**Background**

A drywall contractor finishes large commercial interiors with its own crews. Spraying joint compound on taped board means ladders, scaffolds and sore shoulders. The contractor wants a mobile drywall finishing robot that one attending operator moves from bay to bay. It will build 12 a year for its own sites. Spraying comes first. A sanding head will follow, so its dust extraction must already be aboard.

**Goals**

- Spray wall seams from 0.2 m to 4.5 m above the floor.
- Carry 10 kg at the tool flange, tool included. The flange is ISO 9409-1-50-4-M6.
- Rise from lowest to full height within 30 s.
- Work 4 h away from a socket at an average of 1 kW. On a 120 V, 30 A site circuit, work and charge together.
- Climb 1-in-12 ramps when lowered.
- Cost under 90,000 dollars each in parts and labour, tooling included.

**Constraints**

- Pass doorways 900 mm wide and 2,030 mm high.
- Base no longer than 1.6 m with the arm aside, to fit site hoists.
- Mass at most 1,000 kg.
- Work on level slabs without stabilisers. A wheel that drops into a floor opening must not tip the raised machine.
- Keep 40 mm clear under the body in travel, for cords and debris.
- If power fails, a person on the floor must be able to lower it.
- An emergency stop must halt all motion, plugged in or not.
- Compound arrives at 200 bar through a 3/8 inch hose from a separate pump.
- The sanding head will use a 36 mm suction hose.
- Gypsum dust and compound mist are always present.

**Design reasoning**

**A doorway and a 4.5 m wall**

The machine must shrink to 2.03 m for a door, yet put a gun at 4.5 m and at 0.2 m. An arm alone can't do that, so a lift carries a six-axis arm. Links of 613 and 572 mm put the wrist up to 1,185 mm from the shoulder.

The low seam sets how far the arm must come down. Lowered, the shoulder stands at 1,171 mm. With the gun at 200 mm and the hand 120 mm below the wrist, the wrist is 851 mm down and can still be 825 mm out to the side.

The high seam sets the stroke. Two lift stages of 1,030 mm would put the shoulder at 3.23 m. Even with the hand turned above it, the wrist would have to stand 1.15 m higher still, which leaves under 0.3 m of sideways reach. Three stages put the shoulder at 4.26 m.

**A mast behind the deck, not a scissor under it**

A scissor lift is the obvious rival. Three crossed pairs, folded to about 240 mm on a 470 mm chassis, would hold the deck's underside at 710 mm. A mast at the rear lets the deck sink beside it to 529 mm. The scissor's extra 180 mm would cut the sideways reach at the low seam from 825 to about 585 mm. The mast wins, and a cantilevered deck is its price.

The mast is four nested square tubes of S355, 140 to 200 mm wide with 5 mm walls, the largest outside. With the arm level to the front, the estimated moment is (134 kg × 0.52 m + 35 × 1.54 + 10 × 2.44) × 9.81 = 1.45 kN m. The smallest tube has a section modulus of 114,000 mm³, so its nominal stress stays under 20 MPa, even past the hydraulic port. If the deck's nose catches while the first stage pushes at the 50 bar relief, 13.2 kN × 1.135 m = 15 kN m raises it to about 150 MPa, against a yield of 355. Play matters more than strength. At full lift the acetal pads of a stage are at least 345 mm apart. With 0.3 mm of play in each stage, the tool can wander about 5 mm either way. The lower pads are therefore threaded plugs, set from outside.

**One column of oil**

Chains would need pulleys and anchors on every stage. One telescopic cylinder inside the mast does the job with bores of 58, 44 and 30 mm. A 17 l/min pump moves the stages at 107, 186 and 401 mm/s, so full lift takes 9.6 + 5.5 + 2.6 = 17.7 s, or about 18 s.

The last stage is the tight one. Its load needs 31 bar, and an estimated 44 bar with payload and pad friction. The pump works at 45 bar and the relief opens at 50. A normally closed valve holds the oil. A red handle in the tail plate opens it by cable when power is gone.

**Six joints from three cartridges**

A bought arm of this class would take about half the cost aim, so I build the joints. Each has a hollow 100:1 strain wave reducer, a frameless motor, a brake and two encoder rings. Six joints use three sizes.

| Joints | Lasting torque | Peak | Estimated need |
|---|---|---|---|
| Base, shoulder | 281 N m | 333 | 269 at the shoulder |
| Elbow | 140 N m | 157 | 124 |
| Three wrists | 40 N m | 54 | about 30 |

The payload's share at the shoulder is 10 × 9.81 × 1.4 m = 137 N m; the links make up the rest. Crossed roller bearings inside the reducers carry the tilting loads.

Seven housings with side branches join the cartridges to one another and to 110 and 80 mm aluminium tubes. They are sand cast in A356 with walls down to 4.5 mm, then milled at the seats. Milling them from solid would turn most of each block into chips, and a dozen sets can't pay for dies.

**Rolling, steering and holes in the floor**

On a 1-in-12 ramp the machine needs 907 × 9.81 × (1/12 + 0.02) = about 920 N. Two 80 N m wheel drives on 322 mm tyres give 2 × 80 / 0.161 = 994 N.

Skid steering would save the kingpins. But dragging the unpowered tyres sideways takes about 3.1 kN at 1.04 m, or 3.2 kN m, and the drives reach only 0.8 kN m at peak. So the driven rear wheels steer, through a tie rod and one 40/20 mm cylinder. It pulls 8.5 kN at 90 bar against an estimated 7 kN for steering at rest at full lock.

A steel guard under each side hangs 20 mm above the floor when the machine is raised, so a dropped wheel can't fall far. Fixed guards would break the 40 mm clearance. The descending deck therefore presses a sprung yoke that folds them up to about 54 mm. With the yoke up, its links lie on dead centre and lock the guards against welded stops. Switches stop the machine if a guard is unlocked or the chassis tilts with the mast up.

**Lines that follow three metres of lift**

Four 6 V, 220 Ah lead-acid batteries hold 5.3 kWh for a 4 kWh duty. Lithium would be lighter, but lead is cheaper, and its 120 kg sits low as ballast. It falls short of four hours, though. An inverter makes 120 V for the arm controller, extractor and compressor.

Two coiled cords climb behind the mast, one for power and one for signals. Each has 92 turns of 12 mm cord, 1,104 mm long when closed and 4,232 mm at full lift, a stretch of 3.8. Nested aluminium tubes enclose each cord and still lap by 34 mm at the top. Arm power and CAN run through the hollow joints. The dust hose, compound hose and air line stay outside, with slack loops at the elbow and wrists.

**Shapes that need no expensive tools**

At 12 a year the chassis, deck and cabinet are mostly laser-cut steel, bent, then welded or screwed. Mast, beams and rails are sawn from stock tube. Kingpins, hubs and joint parts are turned. Lids, joint caps and the mast head are printed in PA12, since moulds would never pay back. The hood and deck top are large enough to justify simple thermoforming tools. They are 4 mm ABS with 3° of draft.

**Building it and getting back in**

The welded chassis takes ballast, guards, hydraulics and batteries, then wheels and steering. The mast goes on section by section, followed by cabinet, deck and arm. Joint caps close after the bus is drawn through; tool, sleeves and hoses come last. In service, side doors open to the batteries, three floor covers expose the steering, and the hood lifts off pegs and magnets to empty the extractor.

**Check against the brief**

- Seams from 0.2 to 4.5 m: met by geometry; hose slack at the lowest pose is to be tested.
- 10 kg, tool included: to be tested. The estimate leaves 12 N m of lasting torque at the shoulder, and the hoses' weight must fit into that. It has to be worked out; if it's too much, the shoulder needs a larger cartridge. Hanging 10 kg on top of the 2 kg spray tool would need 296 N m at the shoulder, above its lasting torque.
- Full height in 30 s: 18 s at the pump's flow, to be tested. The last stage has only 1 bar to spare at the working pressure, and 6 at the relief. If the lifted parts weigh 9% more, they need another 3 bar, so the lift's pressures must be raised and the mast's foot worked out for them.
- 4 h at 1 kW: not met, and to be tested. The 5.3 kWh is nominal; a four-hour discharge yields about 80%, of which lead should give up only 80%, so 5.3 × 0.8 × 0.8 = 3.4 kWh. A lithium pack of 4 / 0.9 / 0.8 = 5.6 kWh, allowing for the inverter and for ageing to 80%, must take over; it costs more, and stability must be worked out without the lead's weight. Extractor work belongs on the cord.
- 30 A circuit: not shown. Arm controller, extractor and compressor take (500 + 1,200 + 250) / 120 = 16 A. The charger's draw must be added, and its input limit set to fit the rest.
- Ramp: not shown. At 907 kg the drives have 8% in hand, on an estimated rolling drag. At 990 kg it would take about 1% more than their lasting torque, and the controller allows their peak for only 10 s. Stronger drives are needed, unless a sum of their heating on the longest ramp clears these.
- Doorway: to be tested with the arm folded in line with the machine. The body is 804 mm wide over the deck's stop button, and the hose should stand at about 1,900 mm.
- Length: met as drawn, about 1,465 mm from the rear stop button to the sleeve round the arm's foot. The edges and scanners may add no more than 135 mm.
- Mass: to be weighed on the first machine. The plan is 907 kg, but a sum by assemblies runs 9% higher, about 990 kg, only just inside the limit. The two must first be reconciled, with edges, scanners and lithium pack included.
- Stability and dropped wheel: to be tested, once the tipping moments are worked out at full lift, with the loaded arm stretched to each side and a guard on the floor.
- Clearance in travel: met, about 54 mm.
- Lowering without power: met by the handle, 122 mm above the floor. The last stage's load presses with 31 bar against an estimated 12 bar of friction.
- Emergency stop: buttons on cabinet, deck and nose drop both contactors and the valve supply; to be tested. At full lift the deck's button hangs at 3.8 m, so the chassis has its own at the nose, 388 mm above the floor. Its head stays 1 mm behind the rim's rubber strip, so that a flat wall doesn't press it. The head's back stands 4 mm ahead of the bumper and travels 5 mm to latch, so the bumper's hole leaves 6 mm all round it. A printed cover with a gasket and a cable gland keeps dust and mist from its contacts. There are no safety edges, so the operator must stay with the machine. That isn't enough: safety edges on the base and under the deck must stop wheels and lift, and safety scanners must stop wheels and arm before they reach anyone. Until then people in the way aren't protected. The places of both, the scanners' fields of view and the stopping distances have to be worked out.
- Compound supply: the 3/8 inch union is rated 280 bar, against 200. Flow isn't shown: the hose on the arm is only 1/4 inch, so its pressure loss with compound must be worked out, and a wider hose fitted if the gun starves.
- Extraction: met, with the extractor and 36 mm hose aboard. The sanding head itself is still to come.
- Dust: seals, wipers and filters are fitted; to be tested, also whether the scanners can see through compound mist.
- Cost: not costed; parts, labour and tooling must be priced before release. Own joints, stock tube and printed covers serve it; the lithium pack and the scanners won't.

**No safety edges, too little in the battery**

The edges, scanners and lithium pack aren't yet in the model that follows. All three hold up its release.

design.py (build123d, millimetres) builds the pieces and their assembly, and ends with product, the parts list, where each made piece names the folder of its shop programs. Part 1 of 7:

FILE: design.py
"""Drywall finishing robot: steered chassis, three-stage mast, equipment deck, six-axis arm with a spray tool."""

import math
from types import SimpleNamespace

from build123d import *


# ---------------------------------------------------------------- chassis
HALF = 380  # half the width
AXLE_X, TYRE_D, TYRE_W = 520, 322, 100
AXLE_Z, WHEEL_Y = TYRE_D / 2, HALF - TYRE_W
PLATE, HEAVY = 10, 12
EDGE_BREAK = 0.3  # on sheet that a hand meets and that is too large to tumble; a piece with edge = 0 is its blank, as cut
FLOOR_Z, TOP_Z = 80, 460
SOLE_Z, CROWN_Z = FLOOR_Z + HEAVY, TOP_Z + PLATE
SPINE_Y, BOX_Y = 112, 360  # inner face of the spines, outer edge of the battery boxes
BOX_X0, BOX_X1 = -300, 350
TAIL_X, NOSE_X = -620, 674
NOSE_Y, NOSE_KNEE, NOSE_TOP_Y, NOSE_TOP_Z = 260, 220, 176, 335
REAR_X, RIM_X, RIM_Z, RIM_H, RIM_W, RIM_R = -690, 712, 458, 60, 20, 100
BUMPER_X, BUMPER_Z0, BUMPER_Z1 = 540, 340, 436
DOOR_X0, DOOR_X1, DOOR_Z0, DOOR_Z1, DOOR_T, DOOR_Y = -288, 338, 100, 452, 3, 375
HINGE_X, HINGE_Y, HINGE_ZS, KNUCKLE_L, KNUCKLE_D = 346, 367.5, (200, 400), 25, 15
LATCH_X, LATCH_Z, DOOR_SWING = 63, 384, 121
GUARD_X0, GUARD_X1, GUARD_Z0, GUARD_Z1, GUARD_T, PIVOT_Y, PIVOT_Z = -340, 356.5, 20, 78, 6, 322, 122
EAR_XS, GUARD_STOP_Z = (BOX_X0 - 3 - GUARD_T / 2, GUARD_X1 - GUARD_T / 2), 96  # the front bulkhead locates a guard, and its rear ear floats on a long pin
# The deck, coming down, presses a sprung yoke whose links fold both pothole guards under the floor. With the yoke up the links lie level, on dead centre, and lock them
YOKE_X, YOKE_T, YOKE_Z0, YOKE_Z1, YOKE_PLAY, FLAG_Y0, FLAG_Y1, LEVER_X, NOTCH_Y = 311, 10, 292, 342, 1, -80, -26, 329, 262
CRANK_R, CRANK_ANGLE, TOGGLE_L, TOGGLE_X = 30, 125, 40, YOKE_X + YOKE_T + 1
KNEE_Y, KNEE_Z = PIVOT_Y + CRANK_R * math.cos(math.radians(CRANK_ANGLE)), PIVOT_Z + CRANK_R * math.sin(math.radians(CRANK_ANGLE))
YOKE_PIN_Y, YOKE_STOP = KNEE_Y + TOGGLE_L, (150, YOKE_Z1 + 5)
YOKE_STROKE, YOKE_SPARE = 47, 2
FOLD_TRAVEL = YOKE_STROKE - YOKE_SPARE
SENSOR_X, SENSOR_Z, SENSOR_PLATE_T = 290, 342, 6
GUARD_SWITCH, GUARD_SWITCH_YS, TILT_SENSOR, TILT_Y = (36, 26, 12), (5, 65), (60, 40, 25), -60
HORN_L, HORN_H, HORN_R = 45, 44, 36  # the rim sweeps up to the cabinet
SPRING_X, SPRING_Y, SPRING_D, SPRING_WIRE, SPRING_COILS, SPRING_FREE = YOKE_X + YOKE_T / 2, 170, 23, 2.8, 40, 308
TRAY_X0, TRAY_X1, TRAY_T, RAIL, RAIL_Y, RAIL_XS = -285, 352, 3, 25, 270, (-220, 275)
TRAY_SCREWS = [(x, y) for x in (-275, 343) for y in (-320, 320)]
RAIL_SCREW_XS, RIM_TOP_SCREW_YS, BULKHEAD_SLOT = (35, 105, 175), (-270, -210, 50, 110), (221, 372)
PUMP_COVER_X, PUMP_COVER_SCREWS, NOSE_RAIL_Y, NOSE_RAIL_L = 516, [(364, -90), (364, 90)], 135, 205
RIM_SCREWS, RIM_SCREW_Z, FRONT_SCREWS, EYE_Y = (-609, -441, -2), 471, [(-100, 108), (100, 108)], 295
PULL_X, PULL_Z, PULL_SCREWS = -356, 305, [(-278, 284), (-278, 302)]
WIRE_X = -250  # height sensor
BATTERY, BATTERY_XS, BATTERY_Y, BATTERY_PLAY = (264, 183, 260), (-111, 153.5), 240, 0.5  # BCI group GC2 at its largest
BATTERY_RODS = (-253, 295)
LOOM_X, LOOM_Y, LOOM_Z = -352, 289, 400  # the cables' way from the battery boxes up into the cabinet
LOOM_WINDOW, SPINE_WINDOW, SPINE_WINDOW_Z, TRIM = (114, 44, 10), (180, 160, 30), 330, 2
LANES = {  # place and size of each cable there
    "far signal": (241, 7), "main": (256, 12), "negative": (272, 12), "pump plus": (288, 10), "pump minus": (304, 10), "far wheel": (319, 13), "inverter": (336, 12),
    "steering": (-238, 5), "height": (-245, 5), "lowering": (-252, 5), "stowed": (-259, 5), "left hose": (-269, 10), "right hose": (-281, 10), "valves": (-292, 7),
    "guard 1": (-300, 5), "guard 2": (-307, 5), "tilt": (-314, 5), "near wheel": (-325, 13), "near signal": (-337, 7),
}
NOSE_STOP, NOSE_LANE, SLOT_SIZE = (-149, 388), (LOOM_X + 7, -307), (12, 48, 5)  # the nose's stop button; its cable passes a bulkhead's slot, and rises ahead of the others
NOSE_BOX, NOSE_BOX_L, NOSE_BOX_V, NOSE_BOX_T, NOSE_GLAND = (48, 84), 58, 36, 5, (12, 8)  # the cover behind it: flange, depth inside, screws from the middle, flange's thickness, and the gland's thread
BALLAST_X0, BALLAST_X1, BALLAST_T, BALLAST_BOLTS = -150, 330, 30, [(-100, 0), (270, 0)]
PUMP_X = 515
PUMP_SCREWS = [(PUMP_X + x, y) for x in (-100, 100) for y in (-55, 55)]  # from under the floor
TANK_CAPS = [(PUMP_X + 24, -22), (PUMP_X + 60, 10)]  # the stowed deck's beams pass 20 beside them
STEER_BAR, LIFT_BAR, LIFT_RELIEF = 90, 45, 50  # the last stage needs 31 bar for its load, and 44 with payload and pad friction

# ---------------------------------------------------------------- wheels and steering
HUB_D, HUB_FLANGE_D, HUB_FACE, WHEEL_PCD, WHEEL_BOLT_0, DISC_T = 160, 224, 62, 196, 46, 6
TAPER_ZS, HUB_BORE, JOURNAL_D = (10, 62), 71.92, 34.98  # two bearings 30207, their cones sliding on the standing axle
SEAL_D, SEAL_W, SPACER_D = 45, 8, 43
KING_Y, KING_D, KING_HEAD_Z, BOSS_D, BOSS_Z, BUSH_D = 275, 50, 328, 120, 344, 55
BOSS_TOP = CROWN_Z + PLATE
KING_TOP, KING_PCD, KING_DOWEL = BOSS_TOP + 2.3, 32, 10  # three dowels carry the steering torque, and three screws keep the arm on
DRIVE_PCD, DRIVE_D = 132, 110
STEER_ARM, STEER_SPLAY, STEER_LOCK = 70, 8, 57  # the inner wheel's arm meets a welded stop 25 degrees short of dead centre
ARM_HEEL, ARM_TIP, STOP_REACH, STOP_L = (-32, -35), (STEER_ARM + 15, -15), 58, 28
RAM_BORE, RAM_ROD, RAM_OD, RAM_STROKE, RAM_PORTS, RAM_PORT_H = 40, 20, 50, 120, (45, 185), 30  # it pulls 8.5 kN, and steering at rest takes 7 at the lock
FORK_H, FORK_GAP, LUG_R, LINK_PIN_D, TIE_W = 29.8, 10.4, 18, 16, 32  # the cylinder's forks straddle flat lugs in the tie rod's own plane
TIE_X = -AXLE_X - STEER_ARM * math.cos(math.radians(STEER_SPLAY))
TIE_Y = KING_Y + STEER_ARM * math.sin(math.radians(STEER_SPLAY))
TIE_Z = KING_TOP + HEAVY + 0.3
RAM_ANCHOR, RAM_EYE, RAM_Z, ANCHOR_Y = (-642, -325), (-636, 10), TIE_Z + PLATE / 2, -348
RAM_L = math.dist(RAM_ANCHOR, RAM_EYE)

# ---------------------------------------------------------------- mast
MAST_X, STROKE, RAISED = -420, 1030, 500
MAST_FOOT_T = 15  # bears the lift at its relief, with the deck caught at its nose
FOOT_Z = SOLE_Z + MAST_FOOT_T
MAST = [(140, FOOT_Z, 1560), (160, 135, 1590), (180, 150, 1620), (200, 165, 1650)]  # side, bottom and top when stowed
MAST_WALL, MAST_R = 5, 8
PAD_D, PAD_T, PAD_STUD, PAD_EDGE, PAD_END = 36, 4.7, 20, 26, 25  # the pads bear beside the corners
PLUG_D, WIPER_H = 24, 8
FOOT_BOLTS = [(MAST_X + x, y) for x in (-128, 128) for y in (-75, 75)] + [(MAST_X - 128, 0)]
CYLINDER_PCD, PORT_X, PORT_Z = 48, 40, 122
VALVE_X, VALVE_HOSE_Z, VALVE_PLUG_Z, VALVE_TOP = -229, 160, 205, 255  # the holding valve's block, ahead of the foot
LOWERING_PULL, PULL_NECK = (90, 122), 24  # in the tail plate, clear of all that comes down
STOWED_X, STOWED_Y, STOWED_Z = MAST_X + MAST[3][0] / 2 + 3 + GUARD_SWITCH[2], -34, MAST[3][1] + 70  # the switch sees the outer section in the lowest 70 of the lift
CYLINDER = [(70, 58, FOOT_Z, 1565), (52, 44, 144, 1582), (38, 30, 154, 1612), (26, 0, 164, 1650)]  # outside, bore, bottom, top
STAGE_HEADS = {1: (118, 102, 87), 2: (84, 70, 44)}  # flange, screw circle, and the hole in the section's cap
MAST_TOP = MAST[3][2] + RAISED + PLATE
MAST_FRONT, MAST_REAR = MAST_X + MAST[3][0] / 2, MAST_X - MAST[3][0] / 2
RIB_Y, RIB_Z0, RIB_Z1, RIB_H, RIB_T = 50, 700, 980, 22, 6
TAB_Y, TAB_Z, TAB_SCREWS, MAST_SCREWS = 14, 690, (2, 26), [(-45, 980), (-5, 980)]
MAST_SIDE_SCREWS = [(-345, 743), (-345, 821)]
# Two coiled cords climb behind the mast, each shut in four nested tubes, one on each section. Closed they are 1104 long
COIL_X, COIL_Y, COIL_R, CORD_D, COIL_TURNS, COIL_Z0, COIL_Z1 = -556, 35, 16, 12, 92, 580, MAST_TOP + 62
GUIDES, GUIDE_L, GUIDE_WALL, GUIDE_PLAY = [(50, 600), (55, 611), (60, 622), (65, 633)], 1075, 1, 0.6  # diameter, and bottom when stowed; they lap by 34 at full lift
STALKS, STALK_X0, STALK_X1, SHELF_T = [(6, (-58, 58)), (10, (0,)), (6, (-93, 93))], MAST_REAR - 18, MAST_REAR - 4, 4  # thickness and places; they pass between mast and tie rod
GLAND_Y, GLAND_D, GLAND_H, CORD_TAB_X = COIL_Y + COIL_R, 20, 27, MAST_REAR + 6
DROP_Y, DROP_XS, CLEAT_X, CLEAT_ZS = 107.5, {"power": -416, "signal": -390, "lidar": -377}, -403, (1450, 1950)  # the cables' way down the mast's far side
DUCT_X, DUCT_ZS, DUCT_IN = -592, (GUIDES[3][1] + RAISED, 1467, 1625, MAST_TOP - PLATE), (-543, 1925)  # the duct is in three lengths
DUCT_WAY = (-537, -77)  # the lidars' cables pass beside the tubes
HEAD_X0, HEAD_X1, HEAD_Y, HEAD_TOP, HEAD_CHIN, HEAD_WALL = -624, -254, 125, 2253, 1995, 3
HEAD_SCREWS = [(MAST_X + x, y) for x in (-70, 70) for y in (-80, 80)]
LIDAR_Z, LIDAR_PCD = 2075, 60
JUNCTION_X, JUNCTION_Z = -556, 2080

# ---------------------------------------------------------------- cabinet
SLOPE = 7  # all top lines fall toward the front
CAB_X1, CAB_Y, CAB_R, SKIN = -325, 378, 18, 2
CAB_Z, CAB_SPLIT, CAB_SEAM, CAB_TOP = RIM_Z + RIM_H, 925, 1222, 1352  # heights at the rear
CAB_SEAL, CAB_SEAL_FREE = 6, 7
CORE_X, CORE_Y, CORE_T, CORE_GAP, CAB_FLOOR = -608, 130, 3, 0.25, 545  # the steering lies under the cabinet's floor
CAB_OPENING = [(-641, 565, 15), (-420, 565, 15), (-420, 1040, 15), (-455, 1095, 15), (-641, 1095, 15)]
ENTRY, ACCESS_D = (114, 22, 6), 16
COVER_X, COVER_LAP, COVER_SCREWS, MIDDLE_COVER_SCREW = -462, 20, [(-472, 290), (-472, 360), (-630, 360)], (-617, 105)  # three covers over the steering come out by the doors
BUS_X, BUS_Z, BUS_L, BUS_H, BUS_PITCH = -582, 628, 116, 20, 14  # the 24 V negative bar, with six studs
VENT, VENT_PITCH, CAB_FAN, CAB_OUTLET = (92, 92, 4), 106, (-260, 660), (240, 1080)  # on the rear wall
CAB_SCREW_Y, LOWER_SCREW_ZS, UPPER_SCREW_ZS = 158, (595, 720, 850), (960, 1130)
KICK_Z, KICK_Y, KICK_SCREW_ZS, WELL_Y, WELL_R = 577, 355, (505, 560), CORE_Y + 6, 20
GUSSET_XS, GUSSET_TOP = (-430, -385, -315), 635
CUP_D, CUP_H = 20, 2  # under the screws that are undone for service
LOWER_REAR_SCREWS, UPPER_REAR_SCREWS = [(-300, 535), (300, 535), (0, 900)], [(0, 975), (0, 1170)]
CORE_FEET = [(x, s * 160) for x in (-440, -385) for s in (-1, 1)]
CAB_DOOR_X0, CAB_DOOR_X1, CAB_DOOR_TOP = -668, -402, 1143
CAB_DOOR_SCREWS = [(-428, 551), (-653, 551), (-428, 1075), (-653, 1100)]
LID_SCREWS = [(REAR_X, 200, 1205), (CAB_X1, 260, 1160)]
KEY_SWITCH, KEY_DEPTH = (-600, 1173), 34
CHASSIS_EARTH, DECK_EARTH, SHELL_EARTHS, DOOR_EARTH = (0, 660), (92, 1200), [(160, 860), (100, 990)], (-615, 800)
CAB_STOP, ALARM, CORD_INLET = (-240, 1100), (-140, 1100), (240, 600)  # on the rear wall
CORD_NECK, CORD_BODY = 32, 42  # the inlet's thread and outside
LIGHT_X, LIGHT_Y, LIGHT_Z, LIGHT_D, LIGHT_TIER = -625, -300, 1348, 46, 38
UNIT_X, UNIT_Y = -490, CORE_Y + CORE_T + 0.6  # behind the doors, on the heads of their rivet nuts
UNITS = {  # side, middle along and up, width, height, depth
    "Computer": (-1, UNIT_X, 900, 220, 150, 65), "Network switch": (-1, UNIT_X, 1030, 150, 36, 80), "Safety controller": (-1, UNIT_X, 745, 135, 90, 110), "Cord terminal box": (-1, UNIT_X, 1100, 100, 36, 50),
    "Inverter": (1, UNIT_X, 976, 230, 330, 130), "Motor controller": (1, UNIT_X, 722, 200, 110, 70), "Main contactor": (1, -553, 608, 100, 50, 75), "Deck contactor": (1, -460, 608, 75, 50, 100),
}
BASE_BOARD, BASE_BOARD_Z, BOARD_T = (120, 80), 625, 1.6
BASE_PLUGS = {"supply": (-38, 31), "light": (-12, 31), "stop": (12, 31), "computer": (36, 31), "valves": (-33, -31), "motors": (-7, -31), "height": (14, -31), "steering": (36, -31), "lowering": (-52, -12)}
BASE_BOARD_HOLES = [(x * (BASE_BOARD[0] / 2 - 5), y * (BASE_BOARD[1] / 2 - 5)) for x in (-1, 1) for y in (-1, 1)]

# ---------------------------------------------------------------- deck
DECK_X0, DECK_X1, DECK_Z, DECK_SPLIT, DECK_R, DECK_CURL = -312, 715, 1029.4, 1400, 90, 18
DECK_SEAM_X, DECK_SEAM_Z, SKIRT_RETURN, SIDE_RETURN = 422, 1186, 55, 75
BEAM_Y, BEAM_Z, BEAM_H, TUBE, DECK_T = 80, 1012, 60, 40, 3
DECK_FLOOR = BEAM_Z + BEAM_H + DECK_T
BACK_X, BACK_TOP = MAST_FRONT + HEAVY, 1380
BACK_BOLTS = [(y, z) for y in (-60, 60) for z in (1110, 1230, 1350)]
BEAM_SCREW_XS, BEAM_SCREW_Z = (-186, -172, 312, 395), BEAM_Z + 12
OUTRIGGER_XS, OUTRIGGER_Y, CROSS_X, CROSS_Y = (-220, 150, 560), 358, 670, 280
SKIRT_SCREW_Y, NOSE_SCREWS = 340, [(675, -200), (675, 200)]
WALL_X, WALL_HOLES, REAR_HOLE, WEB_HOLE, FLOOR_HOLE = 374, [(-290, 1235), (60, 1190), (240, 1190)], (123, 1290), (320, 1140), (415, -200)  # hose and cable ways
REAR_WINDOW = (26, 50, 8)
SKIRT_SCREWS, PANEL_SCREWS = [(-285, 1150), (398, 1150), (442, 1255)], [(-285, 1210), (398, 1265)]
HOOD_L, HOOD_TOP_L, HOOD_H, HOOD_R, BROW_R, BAND_H, FORMED, DRAFT = 740, 674, 216, 24, 8, 48, 4, 3
COVER_GAP, TAPE_W, TAPE_T = 0.3, 19, 0.8
DECK_TOP_L = (DECK_X1 - DECK_X0) / math.cos(math.radians(SLOPE)) - 2
TOP_BLOCKS, BLOCK_DROP = (815, 885), 16  # the deck top is screwed on by these
HOOD_BLOCKS, REST_DROP, REST_Y, MAGNET, MAGNET_U, PEG_D = (55, 710), 20, 359, (12, 3), 14, 8  # the hood lifts off by its grips, from pegs and magnets
EXHAUST, EXHAUST_D, DECK_FAN, DECK_OUTLET = (0, -220), 100, (310, 215), (470, 215)  # in the floor
BUFFER_Y, BUFFER_XS, SMALL_BUFFER_XS, HEEL = 324, (-165, 307), (500, 540, 612), 22  # stowed, the buffers lie 19 inside the rim
INLET, HATCH = (311, 1241), (283, 343, 1190, 1268)
DECK_STOP = (120, INLET[1])  # on the far side
POST_W, POST_LEG, POST_Y = 94, 40, HALF - SKIN - 0.5  # inlet and stop button sit in posts on the frame, and pass freely through the panels
WALL_UNITS = {"Deck junction box": (318, 1205, 96, 90, 50), "Camera converter": (150, 1205, 60, 50, 30)}  # behind the deck's wall: middle across and up, width, height, depth
HOSE_EXIT, EXIT_D, HOSE_D = (505, 100), 90, 36
CAMERA = (560, -200)
DECK_UNITS = {  # middle, length, width, height
    "Dust extractor": (15, -185, 520, 320, 410), "Arm controller": (-10, 175, 475, 270, 425), "Compressor": (545, -215, 170, 190, 170),
}

# ---------------------------------------------------------------- arm
ARM_X, ARM_Y, ARM_Z = 620, 240, 1490
PEDESTAL_D, PEDESTAL_PCD, ARM_PLATE_D, ARM_PLATE_T = 150, 96, 200, 15
PEDESTAL_TOP = ARM_Z - ARM_PLATE_T
FOOT_D, FOOT_PCD, FOOT_SEAT = 190, 170, 14
SHOULDER_H, UPPER_ARM, FOREARM = 181, 613, 572
SHOULDER_OFFSET, ELBOW_OFFSET, WRIST_OFFSET, WRIST_DROP, FLANGE_OFFSET = 176, 137, 135, 120, 117
ARM_YAW, UPPER_LEAN, FOREARM_LEAN, TOOL_YAW = 10, 24, 12, -6
UPPER_TUBE, FORE_TUBE, SPIGOT_L = (110, 3), (80, 2.5), 25
CAST_WALL, CAP_WALL, BOLT_START = 4.5, 2.5, 15
GASKET_T, GASKET_GAP = 1.5, 1
PILOT_PLAY, OUTPUT_PILOT, DOWEL_OUT = 0.12, 3, 6
FLANGE_D, FLANGE_PCD, FLANGE_BORE = 63, 50, 31.5  # ISO 9409-1-50-4-M6
COUPLER_D, COUPLER_T, BRACKET_T, SHELF_Y, SHELF_END = 76, 16, 4, 42, 125
TOOL_IO, TOOL_IO_PCD, TOOL_IO_Z, TOOL_PORTS = (50, 8), 38, 44, (90, 67)  # the tool's supply and valve driver, inside the flange
GUN_SCREWS, BOX_SCREWS, VALVE_SCREWS = [(0, 48), (0, 68)], [(-32, 105), (32, 105)], [(-8, 80), (22, 80)]
UPPER_CLAMPS, FORE_CLAMPS, UPPER_STANDOFF, FORE_STANDOFF, UPPER_CLAMP_TURN, CUFF_AT = (165, 390), (140, 315), 110, 84, -95, 155

BUS_WIRES = 3.2, 2  # 2.5 mm2 as far as the elbow, 0.75 mm2 beyond
MOTOR_PLUG, BRAKE_PLUG, TUBE_PLUG, READER, BRAKE_BOLT = 240, 332, 120, 90, 270  # degrees round a joint from its branch
# What stands behind the motor: bearing, brake, encoders, board. Two sizes
BIG_END = SimpleNamespace(name="Large", journal=25, bore=20, bearing=(37, 7), number=6805, tube=(18, 13), neck=(15, 21, 4), neck_number=6702, brake=(90, 16), torque=3.5, pcd=76, ring=44,
                          lead_r=36.5, lead_hole=7.5, wire=2.4, lead_gap=1.5, board=(96, 24), post=20)
SMALL_END = SimpleNamespace(name="Small", journal=17, bore=14, bearing=(26, 5), number=6803, tube=(12, 8), neck=(10, 15, 4), neck_number=6700, brake=(64, 14), torque=0.8, pcd=52, ring=30,
                            lead_r=24.5, lead_hole=6, wire=1.6, lead_gap=1.2, board=(73, 16), post=20)
# The three joint cartridges. z = 0 is the seat of the reducer's flange, and the output looks along +z
LARGE = SimpleNamespace(
    name="Large", end=BIG_END, barrel=150, socket=146, cap=25, ring=24, size=32, rated=178, mean=281, peak=333, grams=(3060, 900, 400),
    od=147, ft=11, pcd=132, m=5, body=115, depth=32.5, out_z=25, low=-39.5, bore=36, shaft=44, out_d=97, out_pcd=72, in_d=54, in_pcd=45, in_m=4,
    motor=(100, 25, 6, 75, 62, 2.5), motor_nm=3.7, motor_grams=(600, 195, 295), stack=-47, hub=36, wall=-84, sleeve=121, lip=4,
    collar=4, spigot=130, grip=20, disc=9, recess=92, radial=(6, 16, 8, 11), dowel=5, screws=(25, 16, 40))
MEDIUM = SimpleNamespace(
    name="Medium", end=BIG_END, barrel=118, socket=114, cap=24, ring=20, size=25, rated=87, mean=140, peak=157, grams=(1428, 420, 200),
    od=115, ft=9, pcd=102, m=4, body=90, depth=27.5, out_z=21, low=-33.5, bore=29, shaft=35, out_d=76, out_pcd=57, in_d=42, in_pcd=35.5, in_m=3,
    motor=(85, 19, 5.5, 63, 51, 2.2), motor_nm=2, motor_grams=(335, 130, 175), stack=-41, hub=26, wall=-70, sleeve=95, lip=4,
    collar=4, spigot=100, grip=18, disc=7, recess=68, radial=(5, 16, 8, 10), dowel=4, screws=(20, 12, 30))
SMALL = SimpleNamespace(
    name="Small", end=SMALL_END, barrel=89, socket=83, cap=22, ring=16, size=17, rated=31, mean=51, peak=54, grams=(680, 200, 120),
    od=84, ft=7, pcd=74, m=3, body=64, depth=28.5, out_z=20, low=-35.5, bore=19, shaft=24, out_d=54, out_pcd=40, in_d=32, in_pcd=25.5, in_m=3,
    motor=(60, 10, 4.5, 43, 33, 1.8), motor_nm=0.5, motor_grams=(68, 72, 54), stack=-41, hub=16, wall=-60, sleeve=68, lip=3,
    collar=3, spigot=73, grip=16, disc=6, recess=48, radial=(4, 10, 6, 10.5), dowel=3, screws=(16, 10, 20))
for j in (LARGE, MEDIUM, SMALL):
    j.face = j.ft + j.m + 1 + j.collar  # where the next link begins
    j.back = j.wall - 2 - j.end.bearing[1]  # rear face of the motor carrier
    j.brake_back = j.back - j.end.brake[1]
    j.pin = (j.collar + DOWEL_OUT) // 2 * 2  # length of the link's dowels
    j.shaft_end = j.brake_back - 7
    j.board_z = j.brake_back - j.end.post

# The housings: cartridge, depth of the side branch's axis, length, reach of the branch, and its tube (None: a socket)
SHOULDER = SimpleNamespace(j=LARGE, side=79, length=155, reach=92, tube=None)
UPPER_ROOT = SimpleNamespace(j=LARGE, side=SHOULDER_OFFSET - SHOULDER.reach - LARGE.face, length=124, reach=95, tube=UPPER_TUBE)
ELBOW = SimpleNamespace(j=MEDIUM, side=61, length=119, reach=80, tube=UPPER_TUBE)
FORE_ROOT = SimpleNamespace(j=MEDIUM, side=ELBOW_OFFSET - ELBOW.side - MEDIUM.face, length=108, reach=80, tube=FORE_TUBE)
WRIST = SimpleNamespace(j=SMALL, side=48, length=98, reach=WRIST_DROP - 48 - SMALL.face, tube=None)
FORE_END = SimpleNamespace(j=SMALL, side=WRIST_OFFSET - WRIST.reach - SMALL.face, length=106, reach=60, tube=FORE_TUBE)
FOOT_H = SHOULDER_H - SHOULDER.side - LARGE.face

# Sleeve sections: place along the link, middle across, half width, half depth, fullness
FOLD, CLOTH = 7, 1.5  # one bag for each link, with even folds
PEDESTAL_ROWS = [(-190, -4, 104, 106, 2.2), (-130, 0, 108, 110, 2.2), (-60, -2, 110, 110, 2.2), (0, -2, 108, 108, 2.1), (45, -3, 103, 104, 2.1), (70, -2, 94, 95, 2), (79, 0, 80, 80, 2)]
SHOULDER_ROWS = [(88, 0, 81, 84, 2), (104, 0, 82, 94, 2.2), (150, -2, 85, 100, 2.4), (220, -1, 84, 100, 2.5), (268, 0, 83, 94, 2.5), (290, 2, 74, 78, 2.4), (299, 6, 44, 46, 2.2)]
UPPER_ROWS = [(-98, 14, 52, 26, 3), (-88, 14, 76, 56, 3.5), (-58, 15, 86, 82, 4), (0, 17, 89, 92, 4), (80, 20, 88, 82, 3.2), (170, 20, 84, 70, 2.6), (300, 15, 78, 66, 2.4), (430, 12, 76, 66, 2.5),
              (540, 12, 78, 70, 3.4), (613, 12, 79, 72, 4), (660, 12, 78, 62, 4), (684, 12, 68, 42, 3.5), (692, 12, 48, 20, 3)]
FORE_ROWS = [(-82, -4, 26, 18, 2.5), (-72, -5, 42, 42, 3), (-42, -6, 52, 62, 3.5), (0, -6, 55, 70, 3.5), (70, -3, 52, 62, 2.8), (150, 0, 48, 56, 2.3), (340, 0, 48, 54, 2.2), (470, -6, 56, 52, 2.6),
             (572, -12, 68, 58, 3.6), (610, -12, 67, 50, 3.6), (630, -12, 58, 32, 3.2), (636, -12, 40, 16, 3)]
WRIST_ROWS = [(-133, -2, 28, 28, 2), (-125, -3, 46, 48, 2.2), (-100, -5, 54, 58, 2.2), (-50, -5, 54, 60, 2.2), (-15, -3, 52, 56, 2.1), (4, 0, 49, 49, 2)]


# ================================================================ features
X, Y, Z = Vector(1, 0, 0), Vector(0, 1, 0), Vector(0, 0, 1)
UP, CUT, KEEP = (Align.CENTER, Align.CENTER, Align.MIN), Mode.SUBTRACT, Mode.INTERSECT
PITCH = {3: 0.5, 4: 0.7, 5: 0.8, 6: 1, 8: 1.25, 10: 1.5, 12: 1.75, 16: 2, 18: 1.5, 20: 2.5, 22: 1.5, 24: 1.5, 32: 1.5}
CLEAR = {3: 3.4, 4: 4.5, 5: 5.5, 6: 6.6, 8: 9, 10: 11, 12: 13.5, 16: 17.5, 20: 22}
THREADS = []  # the threads of the piece that is being built
FALL = math.tan(math.radians(SLOPE))


def level(z):
    return Plane.XY.offset(z)


def across(x):
    """Sketch in y and z, extruded toward +x."""
    return Plane.YZ.offset(x)


def along(y):
    """Sketch in x and z, extruded toward -y."""
    return Plane.XZ.offset(-y)


def sloped(x, z):
    return Plane((x, 0, z), x_dir=(1, 0, -FALL), z_dir=(FALL, 0, 1))


def polar(r, angle, z=0):
    return Vector(r * math.cos(math.radians(angle)), r * math.sin(math.radians(angle)), z)


def circle_of(d, count, z=0, start=0):
    return [polar(d / 2, start + 360 * k / count, z) for k in range(count)]


def outline(points):
    """A face through corners (u, v). A third number rounds the corner, or chamfers it if it is negative."""
    corners, edges, ends = [Vector(p[0], p[1]) for p in points], [], []
    for k, p in enumerate(points):
        here, size = corners[k], p[2] if len(p) > 2 else 0
        a, b = (corners[k - 1] - here).normalized(), (corners[(k + 1) % len(points)] - here).normalized()
        half = math.radians(a.get_angle(b)) / 2
        back = size / math.tan(half) if size > 0 else -size
        middle = here + (a + b).normalized() * (size / math.sin(half) - size) if size > 0 else None
        ends.append((here + a * back, middle, here + b * back))
    for k, (start, middle, end) in enumerate(ends):
        if middle is not None:
            edges.append(Edge.make_three_point_arc(start, middle, end))
        elif (end - start).length > 1e-6:
            edges.append(Edge.make_line(start, end))
        if (ends[(k + 1) % len(ends)][0] - end).length > 1e-6:
            edges.append(Edge.make_line(end, ends[(k + 1) % len(ends)][0]))
    return Face(Wire(edges))


def rect(u0, u1, v0, v1, r=0):
    return [(u0, v0, r), (u1, v0, r), (u1, v1, r), (u0, v1, r)]


def both_sides(half, axis=1):
    """An outline and its mirror image about one sketch axis."""
    return half + [tuple(-c if k == axis else c for k, c in enumerate(p)) for p in half[::-1]]


def strip(path, t):
    """The section of bent sheet: t thick to the left of a path whose corners give their inside radius."""
    ways = [Vector(b[0] - a[0], b[1] - a[1]).normalized() for a, b in zip(path, path[1:])]
    right, left = [], []
    for k, p in enumerate(path):
        a, b = ways[max(k - 1, 0)], ways[min(k, len(ways) - 1)]
        shift = Z.cross(a + b) * (t / (1 + a.dot(b)))
        radii = (0, 0) if len(p) < 3 else (p[2] + t, p[2]) if a.cross(b).Z > 0 else (p[2], p[2] + t)
        right.append((p[0], p[1], radii[0]))
        left.append((p[0] + shift.X, p[1] + shift.Y, radii[1]))
    return right + left[::-1]


def slab(plane, points, amount, mode=Mode.ADD):
    extrude(plane * outline(points), amount=amount, dir=plane.z_dir, mode=mode)


def block(x0, x1, y0, y1, z0, z1, r=0, mode=Mode.ADD):
    slab(level(z0), rect(x0, x1, y0, y1, r), z1 - z0, mode)


def spun(profile, mode=Mode.ADD):
    revolve(Plane.XZ * outline(profile), Axis.Z, mode=mode)


def ring(outside, inside, z0, z1, edge=0, mode=Mode.ADD):
    spun([(inside / 2, z0, -edge * bool(inside)), (outside / 2, z0, -edge), (outside / 2, z1, -edge), (inside / 2, z1, -edge * bool(inside))], mode)


def rods(points, way, d, length, mode=Mode.ADD):
    with Locations(*[Plane(Vector(p), z_dir=way) for p in points]):
        Cylinder(d / 2, length, align=UP, mode=mode)


def holes(points, way, d, depth):
    rods(points, way, d, depth, CUT)


def thread(points, way, m, length, male=False, pitch=None):
    THREADS.extend({"male": male, "d": m, "pitch": pitch or PITCH[m], "from": tuple(Vector(p)), "to": tuple(Vector(p) + way * length)} for p in points)


def tapped(points, way, m, depth, blind=False):
    """Tapped holes. The core hole of a blind one runs on by two pitches."""
    holes(points, way, m, depth)
    if blind:
        holes(points, way, m - PITCH[m], depth + 2 * PITCH[m])
    thread(points, way, m, depth)


def window(plane, size, depth, inset=0, mode=CUT):
    """A rounded opening (width, height, radius) about a plane's origin."""
    w, h, r = size
    slab(plane, rect(inset - w / 2, w / 2 - inset, inset - h / 2, h / 2 - inset, r - inset), depth, mode)


def beyond(plane, mode=CUT):
    """Trims off all that lies on the far side of a plane."""
    slab(plane, rect(-3000, 3000, -3000, 3000), 3000, mode)


def break_edges(piece, t, size):
    """Chamfers the outline and the windows of flat or bent sheet, t thick, from both faces."""
    skins = [f for f in piece.faces() if 2 * f.area / sum(e.length for e in f.edges()) > t]
    rims = [e for f in skins for w in (f.outer_wire(), *f.inner_wires().filter_by(lambda w: w.length > 150)) for e in w.edges()]
    if size:
        chamfer([e for e in rims if rims.count(e) == 1], size)


def mirrored(part):
    for t in THREADS:
        t["from"], t["to"] = [(p[0], -p[1], p[2]) for p in (t["from"], t["to"])]
    with BuildPart() as other:
        add(part)
        mirror(about=Plane.XZ, mode=Mode.REPLACE)
    return other.part


def box_tube(w, h, wall, r, z0, z1):
    block(-w / 2, w / 2, -h / 2, h / 2, z0, z1, r)
    block(wall - w / 2, w / 2 - wall, wall - h / 2, h / 2 - wall, z0, z1, max(r - wall, 0), CUT)


# ================================================================ standard parts
HEADS = {
    "ISO4762": {3: (5.5, 3, 2.5), 4: (7, 4, 3), 5: (8.5, 5, 4), 6: (10, 6, 5), 8: (13, 8, 6), 10: (16, 10, 8), 12: (18, 12, 10)},
    "ISO7380": {3: (5.7, 1.65, 2), 4: (7.6, 2.2, 2.5), 5: (9.5, 2.75, 3), 6: (10.5, 3.3, 4), 8: (14, 4.4, 5)},
    "ISO10642": {8: (17.92, 4.96, 5)}, "ISO4017": {12: (18, 7.5, 0)}, "TAPPING": {4.2: (8, 3.1, 3)},
}
NUTS = {"ISO4032": {5: (8, 4.7), 8: (13, 6.8), 20: (30, 18)}, "ISO4035": {12: (18, 6)}}


RIVET_NUTS = {4: (6, 6.9, 0.5, 8.3, 4.5), 5: (7, 7.9, 0.6, 9.8, 5.5), 6: (9, 9.9, 0.6, 11.5, 6.5)}  # hole, head, its thickness, depth once set, thread
NUT_HOLE, NUT_HEAD = ({m: sizes[k] for m, sizes in RIVET_NUTS.items()} for k in (0, 2))


def hexagon(af):
    return [tuple(p)[:2] for p in circle_of(af / math.cos(math.pi / 6), 6)]


def make_screw(standard, m, length):
    d, h, key = HEADS[standard][m]
    with BuildPart() as screw:
        if standard == "ISO10642":
            spun([(0, -length), (m / 2, -length), (m / 2, -h), (d / 2, 0), (0, 0)])
        elif standard == "ISO4017":
            ring(m, 0, -length, 0)
            slab(level(0), hexagon(d), h)
        else:
            crown = [(d / 2, h)] if standard == "ISO4762" else [(d / 2, 0.2 * h), (0.3 * d, h)]
            spun([(0, -length), (m / 2, -length), (m / 2, 0), (d / 2, 0), *crown, (0, h)])
        if key:
            slab(level(0 if standard == "ISO10642" else h), hexagon(key), -0.55 * h, CUT)
    return screw.part


def make_nut(standard, m):
    af, h = NUTS[standard][m]
    with BuildPart() as nut:
        slab(level(0), hexagon(af), h)
        ring(m, 0, 0, h, mode=CUT)
    return nut.part


def make_ring(outside, inside, height, edge=0):
    """Washers, dowels, lenses and bearing rings."""
    with BuildPart() as part:
        ring(outside, inside, 0, height, edge)
    return part.part


def make_rivet_nut(m):
    """At its length once set; z = 0 is the sheet's face. The collar that folds behind the sheet is left out"""
    hole, head, t, depth, length = RIVET_NUTS[m]
    with BuildPart() as nut:
        spun([(m / 2, -depth), (hole / 2, -depth, -0.2), (hole / 2, 0), (head / 2, 0), (head / 2, t), (0.57 * m, t), (0.57 * m, length - depth), (m / 2, length - depth)])
        thread([(0, 0, length - depth)], -Z, m, length)
    return nut.part


def make_ring_terminal():
    with BuildPart() as lug:
        ring(10, 5.3, 0, 1)
        block(4, 18, -2.5, 2.5, 0, 1)
        block(9, 18, -2.5, 2.5, 1, 5, 1)
    return lug.part


def make_weld_stud():
    with BuildPart() as stud:
        spun([(0, 0), (3.25, 0), (3.25, 0.8), (2.5, 0.8), (2.5, 10, -0.5), (0, 10)])
        thread([(0, 0, 1)], Z, 5, 9, male=True)
    return stud.part


def vent_screws(plane):
    return [plane.from_local_coords((u * VENT_PITCH / 2, v * VENT_PITCH / 2, 0)) for u in (-1, 1) for v in (-1, 1)]


def vent_holes(plane, t):
    """The cut-out for a filter fan or an outlet filter, on a plane whose z points out of the wall."""
    window(plane, VENT, -t)
    holes(vent_screws(plane), -plane.z_dir, NUT_HOLE[4], t)


def make_vent(depth):
    """z = 0 is the back of its flange. The filter mat behind the louvres is left out"""
    with BuildPart() as vent:
        window(level(0), (VENT_PITCH + 16, VENT_PITCH + 16, 6), 5, mode=Mode.ADD)
        window(level(0), VENT, -depth, 0.5, Mode.ADD)
        holes([(0, 0, 0)], -Z, 84, depth)
        with GridLocations(1, 11, 1, 8):
            Box(84, 7, 10, mode=CUT)
        holes(vent_screws(level(0)), Z, CLEAR[4], 5)
    return vent.part


def make_edge_trim(size, t):
    """Lines a window in plate; its flange lies on z = 0."""
    with BuildPart() as trim:
        window(level(0), size, TRIM, -3, Mode.ADD)
        window(level(-t), size, t, 0, Mode.ADD)
        window(level(-t), size, t + TRIM, TRIM)
    return trim.part


# Cam lock 16 x 16, from its data sheet; z = 0 is the door's face, and the cam points to +x when locked
LOCK_D, LOCK_FLAT, LOCK_L, LOCK_HEAD, LOCK_PLUG, LOCK_CAM, LOCK_CAM_W, LOCK_CAM_T = 16, 13.5, 16, 19, 11, 30, 13, 2
LOCK_GRIP = LOCK_L + 0.2


def make_lock_barrel():
    with BuildPart() as barrel:
        ring(LOCK_D, 0, -LOCK_L, 0)
        block(-LOCK_D, LOCK_D, -LOCK_FLAT / 2, LOCK_FLAT / 2, -LOCK_L, 0, mode=KEEP)
        spun([(0, 0), (LOCK_HEAD / 2, 0), (LOCK_HEAD / 2, 2, -0.8), (0, 2)])
        holes([(0, 0, 2)], -Z, LOCK_PLUG + 0.1, LOCK_L + 2)
        thread([(0, 0, 0)], -Z, LOCK_D, LOCK_L, male=True, pitch=1)
    return barrel.part


def make_lock_plug():
    with BuildPart() as plug:
        ring(LOCK_PLUG, 0, -LOCK_GRIP, 2)
        block(-1.15, 1.15, -3.4, 3.4, -12, 2, mode=CUT)  # keyway
    return plug.part


def make_lock_cam():
    with BuildPart() as cam:
        block(-LOCK_CAM_W / 2, LOCK_CAM, -LOCK_CAM_W / 2, LOCK_CAM_W / 2, -LOCK_GRIP - LOCK_CAM_T, -LOCK_GRIP, 3)
        slab(level(-LOCK_GRIP - LOCK_CAM_T), hexagon(7), -3.5)  # its screw
    return cam.part


def make_lock_nut():
    with BuildPart() as nut:
        slab(level(0), hexagon(19), -2.5)
        holes([(0, 0, 0)], -Z, LOCK_D, 2.5)
        thread([(0, 0, 0)], -Z, LOCK_D, 2.5, pitch=1)
    return nut.part


def make_rod(m, length):
    with BuildPart() as rod:
        ring(m, 0, -length, 0)
    return rod.part


def make_standoff(length, stud=5):
    with BuildPart() as post:
        slab(level(0), hexagon(5.5), length)
        ring(3, 0, -stud, 0)
        thread([(0, 0, 0)], -Z, 3, stud, male=True)
        tapped([(0, 0, length)], -Z, 3, 7)
    return post.part


def make_shoulder_screw(shoulder, length):
    """ISO 7379, 16 x M12; z = 0 is the end of the shoulder."""
    with BuildPart() as screw:
        spun([(0, -length), (6, -length), (6, 0), (LINK_PIN_D / 2, 0), (LINK_PIN_D / 2, shoulder), (12, shoulder), (12, shoulder + 11, -0.8), (0, shoulder + 11)])
        slab(level(shoulder + 11), hexagon(8), -6, CUT)
        thread([(0, 0, 0)], -Z, 12, length, male=True)
    return screw.part


# Taper roller bearing 30207, from its data sheet
TAPER_BORE = 35  # bore
TAPER_OD = 72  # outside diameter
TAPER_T = 18.25  # width in all, back to back
TAPER_B = 17  # width of the inner ring
TAPER_CW = 15  # width of the outer ring
TAPER_RI = 1.5  # inner ring: corner radius at the back, smallest
TAPER_RO = 1.5  # outer ring: corner radius at the back, smallest
TAPER_ROLLER = 8.7  # roller diameter, middle
TAPER_N = 17  # rollers
TAPER_ANGLE = 13.856  # outer raceway from the axis
TAPER_LEAN = 11.931  # roller axis from the shaft's axis
TAPER_APEX = -117.359  # height where the cones meet
TAPER_S = 129.395  # from there to the roller's middle


def make_taper_outer_ring():
    slope = math.tan(math.radians(TAPER_ANGLE))
    with BuildPart() as ring:
        Cylinder(TAPER_OD / 2, TAPER_CW, align=(Align.CENTER, Align.CENTER, Align.MIN))
        fillet(ring.edges().filter_by(GeomType.CIRCLE).sort_by(Axis.Z)[0], TAPER_RO)
        Cone(0.04 - TAPER_APEX * slope, 0.04 + (TAPER_CW - TAPER_APEX) * slope, TAPER_CW, align=(Align.CENTER, Align.CENTER, Align.MIN), mode=Mode.SUBTRACT)
    return ring.part


def make_taper_inner_ring():
    half = math.radians(TAPER_ANGLE - TAPER_LEAN)  # the roller's own taper
    slope = math.tan(math.radians(TAPER_LEAN) - half)
    long = 0.68 * TAPER_B
    low, high = TAPER_T - 0.87 * TAPER_B, TAPER_T - 0.19 * TAPER_B  # the raceway lies between two ribs
    r_low, r_high = (low - TAPER_APEX) * slope + 0.05, (high - TAPER_APEX) * slope + 0.05
    cage = (TAPER_BORE + TAPER_OD) / 4 + 0.2 * TAPER_ROLLER
    flare = 0.41 * TAPER_B * math.tan(math.radians(TAPER_LEAN))
    with BuildPart() as ring:
        with Locations((0, 0, (low + high) / 2)):
            Cone(cage - flare, cage + flare, 0.82 * TAPER_B)
            Cone(cage - flare - 0.12 * TAPER_ROLLER, cage + flare - 0.12 * TAPER_ROLLER, 0.82 * TAPER_B, mode=Mode.SUBTRACT)
        with Locations(*[Rot(0, 0, 360 * k / TAPER_N) * Pos(0, 0, TAPER_APEX) * Rot(0, TAPER_LEAN, 0) * Pos(0, 0, TAPER_S) for k in range(TAPER_N)]):
            Cone((TAPER_S - long / 2) * math.tan(half), (TAPER_S + long / 2) * math.tan(half), long)
        with BuildSketch(Plane.XZ):
            Polygon((TAPER_BORE / 2, TAPER_T - TAPER_B), (r_low + 0.12 * TAPER_ROLLER, TAPER_T - TAPER_B), (r_low + 0.12 * TAPER_ROLLER, low), (r_low, low), (r_high, high),
                    (r_high + 0.35 * TAPER_ROLLER, high), (r_high + 0.35 * TAPER_ROLLER, TAPER_T), (TAPER_BORE / 2, TAPER_T), align=None)
        revolve(axis=Axis.Z)
        fillet(ring.edges().filter_by(GeomType.CIRCLE).group_by(Axis.Z)[-1].sort_by(SortBy.RADIUS)[0], TAPER_RI)
    return ring.part


# Emergency stop button 22 mm, from its data sheet
STOP_D = 22  # threaded body in the hole
STOP_COLLAR = 29.5  # collar diameter
STOP_COLLAR_H = 11  # collar height
STOP_HEAD = 40  # mushroom head diameter
STOP_HEAD_H = 19  # head height
STOP_RISE = 39  # head's top above the panel, without a key
STOP_TRAVEL = 5  # travel to the latch
STOP_KEY_D = 0  # lock barrel in the head, 0 for twist release
STOP_PANEL = 2  # panel thickness that it is drawn for
STOP_MAX_PANEL = 5  # thickest panel
STOP_NUT = 29  # fixing ring diameter
STOP_NUT_H = 6  # fixing ring height
STOP_DEEP = 47  # depth behind the panel's front, without solder tabs
STOP_BLOCK_W = 10  # width of one contact block
STOP_BLOCK_L = 38  # length of the contact blocks
STOP_BLOCKS = 2  # contact blocks side by side
STOP_SCREW = 5.5  # head of a terminal screw, turned from behind (0: solder tabs)
STOP_TERM_W = 0  # solder tab's width (0: screw terminals)
STOP_TERM_T = 0  # solder tab's thickness
STOP_TERM_L = 0  # solder tab's length


def make_stop_body():
    with BuildPart() as body:
        Cylinder(STOP_COLLAR / 2, STOP_COLLAR_H, align=(Align.CENTER, Align.CENTER, Align.MIN))
        fillet(body.edges().group_by(Axis.Z)[-1], 1.2)
        Cylinder(STOP_D / 2, STOP_MAX_PANEL + STOP_NUT_H + 2, rotation=(180, 0, 0), align=(Align.CENTER, Align.CENTER, Align.MIN))
        with Locations((0, 0, STOP_COLLAR_H)):
            Cylinder(0.41 * STOP_D + 0.15, 2 * STOP_TRAVEL + 2, mode=Mode.SUBTRACT)  # the head's stem slides here
    return body.part


def make_stop_head():
    with BuildPart() as head:
        with Locations((0, 0, STOP_RISE - STOP_HEAD_H / 2)):
            Cylinder(STOP_HEAD / 2, STOP_HEAD_H)
        fillet(head.edges().group_by(Axis.Z)[-1], 0.5 * STOP_HEAD_H)
        fillet(head.edges().group_by(Axis.Z)[0], 1.5)
        with Locations((0, 0, STOP_COLLAR_H - 0.8)):
            Cylinder(0.41 * STOP_D, STOP_RISE - STOP_COLLAR_H - 2, align=(Align.CENTER, Align.CENTER, Align.MIN))
        if STOP_KEY_D:
            with Locations((0, 0, STOP_RISE - 1)):
                Cylinder(STOP_KEY_D / 2, 5, align=(Align.CENTER, Align.CENTER, Align.MIN))
            with Locations((0, 0, STOP_RISE + 4)):
                Box(2, 0.55 * STOP_KEY_D, 6, mode=Mode.SUBTRACT)  # keyway
        else:
            with BuildSketch(Plane.XY.offset(STOP_RISE)):  # arrows that show the way to turn
                for a in (0, 120, 240):
                    SlotArc(CenterArc((0, 0), 0.19 * STOP_HEAD, a, 60), 0.035 * STOP_HEAD)
                    with Locations(Location((0.19 * STOP_HEAD * math.cos(math.radians(a)), 0.19 * STOP_HEAD * math.sin(math.radians(a)), 0), (0, 0, a + 30))):
                        RegularPolygon(0.07 * STOP_HEAD, 3)
            extrude(amount=-0.7, mode=Mode.SUBTRACT)
    return head.part

def make_stop_nut():
    with BuildPart() as nut:
        with Locations((0, 0, -STOP_PANEL - STOP_NUT_H / 2)):
            Cylinder(STOP_NUT / 2, STOP_NUT_H)
            with PolarLocations(STOP_NUT / 2, 12):
                Cylinder(0.05 * STOP_NUT, STOP_NUT_H, mode=Mode.SUBTRACT)
            Cylinder(STOP_D / 2, STOP_NUT_H, mode=Mode.SUBTRACT)
    return nut.part


def make_stop_contacts():
    top = -STOP_MAX_PANEL - STOP_NUT_H - 2
    with BuildPart() as contacts:
        with Locations((0, 0, top - 3)):
            Box(STOP_COLLAR, STOP_COLLAR, 6)  # coupling on the body's end
        fillet(contacts.edges().filter_by(Axis.Z), 2)
        with Locations((0, 0, (top - 6 - STOP_DEEP) / 2)):
            with GridLocations(STOP_BLOCK_W, 0, STOP_BLOCKS, 1):
                Box(STOP_BLOCK_W - 0.3, STOP_BLOCK_L, STOP_DEEP + top - 6)
        if STOP_SCREW:
            with GridLocations(STOP_BLOCK_W, STOP_BLOCK_L, STOP_BLOCKS, 2):
                with Locations((0, 0, 8 - STOP_DEEP)):
                    Box(4.5, 12, 4.5, mode=Mode.SUBTRACT)  # the wire goes in at the block's end
            with GridLocations(STOP_BLOCK_W, STOP_BLOCK_L - 10, STOP_BLOCKS, 2):
                with Locations((0, 0, -STOP_DEEP)):
                    Cylinder(STOP_SCREW / 2 + 0.5, 6, mode=Mode.SUBTRACT)
                with Locations((0, 0, 2.2 - STOP_DEEP)):
                    Cylinder(STOP_SCREW / 2, 2.4)  # terminal screw, sunk
                with Locations((0, 0, 1 - STOP_DEEP)):
                    Box(STOP_SCREW, 1, 1.6, mode=Mode.SUBTRACT)
        else:
            with Locations((0, 0, -STOP_DEEP - STOP_TERM_L / 2)):
                with GridLocations(STOP_BLOCK_W, STOP_BLOCK_L - 1.6 * STOP_TERM_W, STOP_BLOCKS, 2):
                    Box(STOP_TERM_W, STOP_TERM_T, STOP_TERM_L)
    return contacts.part


def make_gland():
    """M20 x 1.5, with its dome nut drawn tight on the cord; z = 0 is the sheet's face."""
    with BuildPart() as gland:
        slab(level(0), hexagon(25), 17)
        spun([(0, -9), (GLAND_D / 2, -9), (GLAND_D / 2, 0), (12, 0), (12, GLAND_H, 5), (0, GLAND_H)])
        holes([(0, 0, -9)], Z, CORD_D, GLAND_H + 9)
        thread([(0, 0, 0)], -Z, GLAND_D, 9, male=True, pitch=1.5)
    return gland.part


def make_gland_nut():
    with BuildPart() as nut:
        slab(level(0), hexagon(26), -6)
        holes([(0, 0, 0)], -Z, GLAND_D, 6)
        thread([(0, 0, 0)], -Z, GLAND_D, 6, pitch=1.5)
    return nut.part


def make_grommet(hole, t):
    """In a sheet from z = 0 to t."""
    r = hole / 2
    with BuildPart() as grommet:
        spun([(r - 3, -2), (r + 1, -2), (r + 1.5, 0), (r + 0.25, 0), (r + 0.25, t), (r + 3, t), (r + 3, t + 2), (r - 3, t + 2)])
    return grommet.part


# ================================================================ chassis
def make_floor_plate(edge=EDGE_BREAK):
    with BuildPart() as plate:
        slab(level(FLOOR_Z), both_sides([(TAIL_X, -126), (BOX_X0, -126, 10), (BOX_X0, -BOX_Y), (BOX_X1, -BOX_Y), (BOX_X1, -NOSE_Y), (NOSE_X, -NOSE_Y)]), HEAVY)
        holes([(MAST_X, 0, SOLE_Z)], -Z, 90, HEAVY)  # room for the cylinder's screws
        for s in (-1, 1):  # the guards' levers swing here
            block(YOKE_X - 4, BOX_X1 - PLATE - 0.3, s * NOTCH_Y, s * HALF, FLOOR_Z, SOLE_Z, 4, CUT)
        tapped([(x, y, SOLE_Z) for x, y in FOOT_BOLTS], -Z, 12, HEAVY)
        tapped([(x, y, SOLE_Z) for x, y in BALLAST_BOLTS + [(SPRING_X, s * SPRING_Y) for s in (-1, 1)]], -Z, 10, HEAVY)
        tapped([(x, s * BATTERY_Y, SOLE_Z) for x in BATTERY_RODS for s in (-1, 1)], -Z, 8, HEAVY)
        holes([(x, y, SOLE_Z) for x, y in PUMP_SCREWS], -Z, CLEAR[8], HEAVY)
        break_edges(plate, HEAVY, edge)
    return plate.part


def make_spine(edge=EDGE_BREAK):
    """Drawn at y = 0 to -PLATE."""
    with BuildPart() as plate:
        slab(along(0), [(TAIL_X, SOLE_Z), (NOSE_X, SOLE_Z), (NOSE_X, BUMPER_Z1 + 4), (RIM_X - RIM_W, BUMPER_Z1 + 4), (RIM_X - RIM_W, 485), (NOSE_X - 20, 485), (NOSE_X - 45, TOP_Z),
                        (-665, TOP_Z), (TAIL_X, 330)], PLATE)
        for x in BATTERY_XS:  # cable windows
            window(Plane((x, 0, SPINE_WINDOW_Z), x_dir=X, z_dir=-Y), SPINE_WINDOW, PLATE)
        slab(along(0), rect(YOKE_X - YOKE_PLAY / 2, YOKE_X + YOKE_T + YOKE_PLAY / 2, YOKE_Z0 - YOKE_STROKE, TOP_Z), PLATE, CUT)  # guides the yoke
        holes([(AXLE_X, 0, AXLE_Z)], -Y, 50.4, PLATE)
        break_edges(plate, PLATE, edge)
    return plate.part


def bulkhead():
    """Drawn at x = 0 to PLATE, on the far side. Its dowel is the guard's pivot."""
    slab(across(0), rect(SPINE_Y + PLATE, BOX_Y, SOLE_Z, TOP_Z), PLATE)
    holes([(0, PIVOT_Y, PIVOT_Z)], X, 12, PLATE)


def make_front_bulkhead(edge=EDGE_BREAK):
    with BuildPart() as plate:
        bulkhead()
        tapped([(PLATE, *YOKE_STOP)], -X, 10, PLATE)
        window(Plane((0, *BULKHEAD_SLOT), x_dir=Y, z_dir=X), SLOT_SIZE, PLATE)
        break_edges(plate, PLATE, edge)
    return plate.part


def make_rear_bulkhead(edge=EDGE_BREAK):
    with BuildPart() as plate:
        bulkhead()
        window(Plane((0, LOOM_Y, LOOM_Z), x_dir=Y, z_dir=X), LOOM_WINDOW, PLATE)
        break_edges(plate, PLATE, edge)
    return plate.part


def make_top_plate(edge=EDGE_BREAK):
    with BuildPart() as plate:
        slab(level(TOP_Z), both_sides([(-578, -108, 8), (-265, -108), (-265, -BOX_Y), (REAR_X + SKIN, -BOX_Y)]), PLATE)
        holes([(-AXLE_X, s * KING_Y, CROWN_Z) for s in (-1, 1)], -Z, 80.4, PLATE)
        for s in (-1, 1):
            window(Plane((LOOM_X, s * LOOM_Y, TOP_Z), x_dir=Y, z_dir=Z), LOOM_WINDOW, PLATE)
        holes([(*p, CROWN_Z) for p in (RAM_ANCHOR, RAM_EYE)], -Z, 30, PLATE)  # for the nuts of the cylinder's pins
        tapped([(x, y, CROWN_Z) for x, y in CORE_FEET], -Z, 6, PLATE)
        tapped([(x, y, CROWN_Z) for x, y in TRAY_SCREWS[:2]], -Z, 5, PLATE)
        break_edges(plate, PLATE, edge)
    return plate.part


def make_front_strap(edge=EDGE_BREAK):
    with BuildPart() as plate:
        block(333, 373, -BOX_Y, BOX_Y, TOP_Z, CROWN_Z)
        tapped([(x, y, CROWN_Z) for x, y in TRAY_SCREWS[2:] + PUMP_COVER_SCREWS], -Z, 5, PLATE)
        break_edges(plate, PLATE, edge)
    return plate.part


def make_front_plate(edge=EDGE_BREAK):
    with BuildPart() as plate:
        slab(across(NOSE_X), both_sides([(NOSE_Y, FLOOR_Z - 4, 4), (NOSE_Y, NOSE_KNEE, 40), (NOSE_TOP_Y, NOSE_TOP_Z, 20), (NOSE_TOP_Y, BUMPER_Z1)], 0), PLATE)
        tapped([(NOSE_X + PLATE, y, z) for y, z in FRONT_SCREWS], -X, 8, PLATE)
        holes([(NOSE_X + PLATE, *NOSE_STOP)], -X, STOP_COLLAR + 2.5, PLATE)
        holes(nose_box_screws(NOSE_X + PLATE), -X, CLEAR[6], PLATE)  # room for the ends of the cover's screws
        break_edges(plate, PLATE, edge)
    return plate.part


def nose_box_screws(x):
    return [(x, NOSE_STOP[0], NOSE_STOP[1] + s * NOSE_BOX_V) for s in (-1, 1)]


def make_stop_plate():
    """Holds the nose's stop button behind the front plate, which is too thick for its thread."""
    (y, z), (w, h) = NOSE_STOP, NOSE_BOX
    with BuildPart() as plate:
        slab(across(NOSE_X - DECK_T), rect(y - w / 2, y + w / 2, z - h / 2, z + h / 2, 4), DECK_T)
        holes([(NOSE_X, y, z)], -X, 22.5, DECK_T)
        tapped(nose_box_screws(NOSE_X - DECK_T), X, 4, DECK_T)
    return plate.part


def make_stop_cover():
    """Shuts in the contacts of the nose's stop button. z = 0 is its rim, and the gland is screwed in its back."""
    (w, h), (m, grip) = NOSE_BOX, NOSE_GLAND
    with BuildPart() as cover:
        block(-w / 2, w / 2, -h / 2, h / 2, 0, NOSE_BOX_T, 4)
        block(-20, 20, -30, 30, 0, NOSE_BOX_L + 3, 4)
        rods([(0, 0, NOSE_BOX_L)], Z, 20, grip)
        block(-17, 17, -27, 27, 0, NOSE_BOX_L, 2, CUT)
        holes([(0, 0, NOSE_BOX_L)], Z, m, grip)
        thread([(0, 0, NOSE_BOX_L + grip)], -Z, m, grip, pitch=1.5)
        holes([(0, s * NOSE_BOX_V, 0) for s in (-1, 1)], Z, CLEAR[4], NOSE_BOX_T)
    return cover.part


def make_stop_gasket():
    """At its free thickness; the cover squeezes it by a third."""
    w, h = NOSE_BOX
    with BuildPart() as gasket:
        block(-w / 2, w / 2, -h / 2, h / 2, -GASKET_T, 0, 4)
        block(-17, 17, -27, 27, -GASKET_T, 0, 2, CUT)
        holes([(0, s * NOSE_BOX_V, -GASKET_T) for s in (-1, 1)], Z, CLEAR[4], GASKET_T)
    return gasket.part


def make_stop_gland():
    """M12 x 1.5, drawn tight on a cable of 5; z = 0 is the cover's face."""
    m, grip = NOSE_GLAND
    with BuildPart() as gland:
        slab(level(0), hexagon(15), 9)
        spun([(0, -grip), (m / 2, -grip), (m / 2, 0), (7, 0), (7, 19, 3), (0, 19)])
        holes([(0, 0, -grip)], Z, 5, grip + 19)
        thread([(0, 0, 0)], -Z, m, grip, male=True, pitch=1.5)
    return gland.part


def make_tail_plate():
    with BuildPart() as plate:
        slab(across(TAIL_X), rect(-SPINE_Y, SPINE_Y, SOLE_Z, 330), PLATE)
        tapped([(TAIL_X, *LOWERING_PULL)], X, 12, PLATE)
    return plate.part


def make_axle_web():
    """Carries the kingpin boss; drawn on the far side, about x = 0."""
    with BuildPart() as plate:
        slab(across(-HEAVY / 2), rect(SPINE_Y + PLATE, KING_Y - BOSS_D / 2, BOSS_Z + 4, TOP_Z), HEAVY)
    return plate.part


def make_far_nose_side(edge=EDGE_BREAK):
    with BuildPart() as side:
        slab(across(BOX_X1), strip([(NOSE_Y - 4, SOLE_Z), (NOSE_Y - 4, NOSE_KNEE, 10), (NOSE_TOP_Y - 4, NOSE_TOP_Z)], 6), NOSE_X - BOX_X1)
        holes([(AXLE_X, NOSE_Y, AXLE_Z)], -Y, 50.4, 20)
        break_edges(side, 6, edge)
    return side.part


def make_near_nose_side(edge=EDGE_BREAK):
    return mirrored(make_far_nose_side(edge))
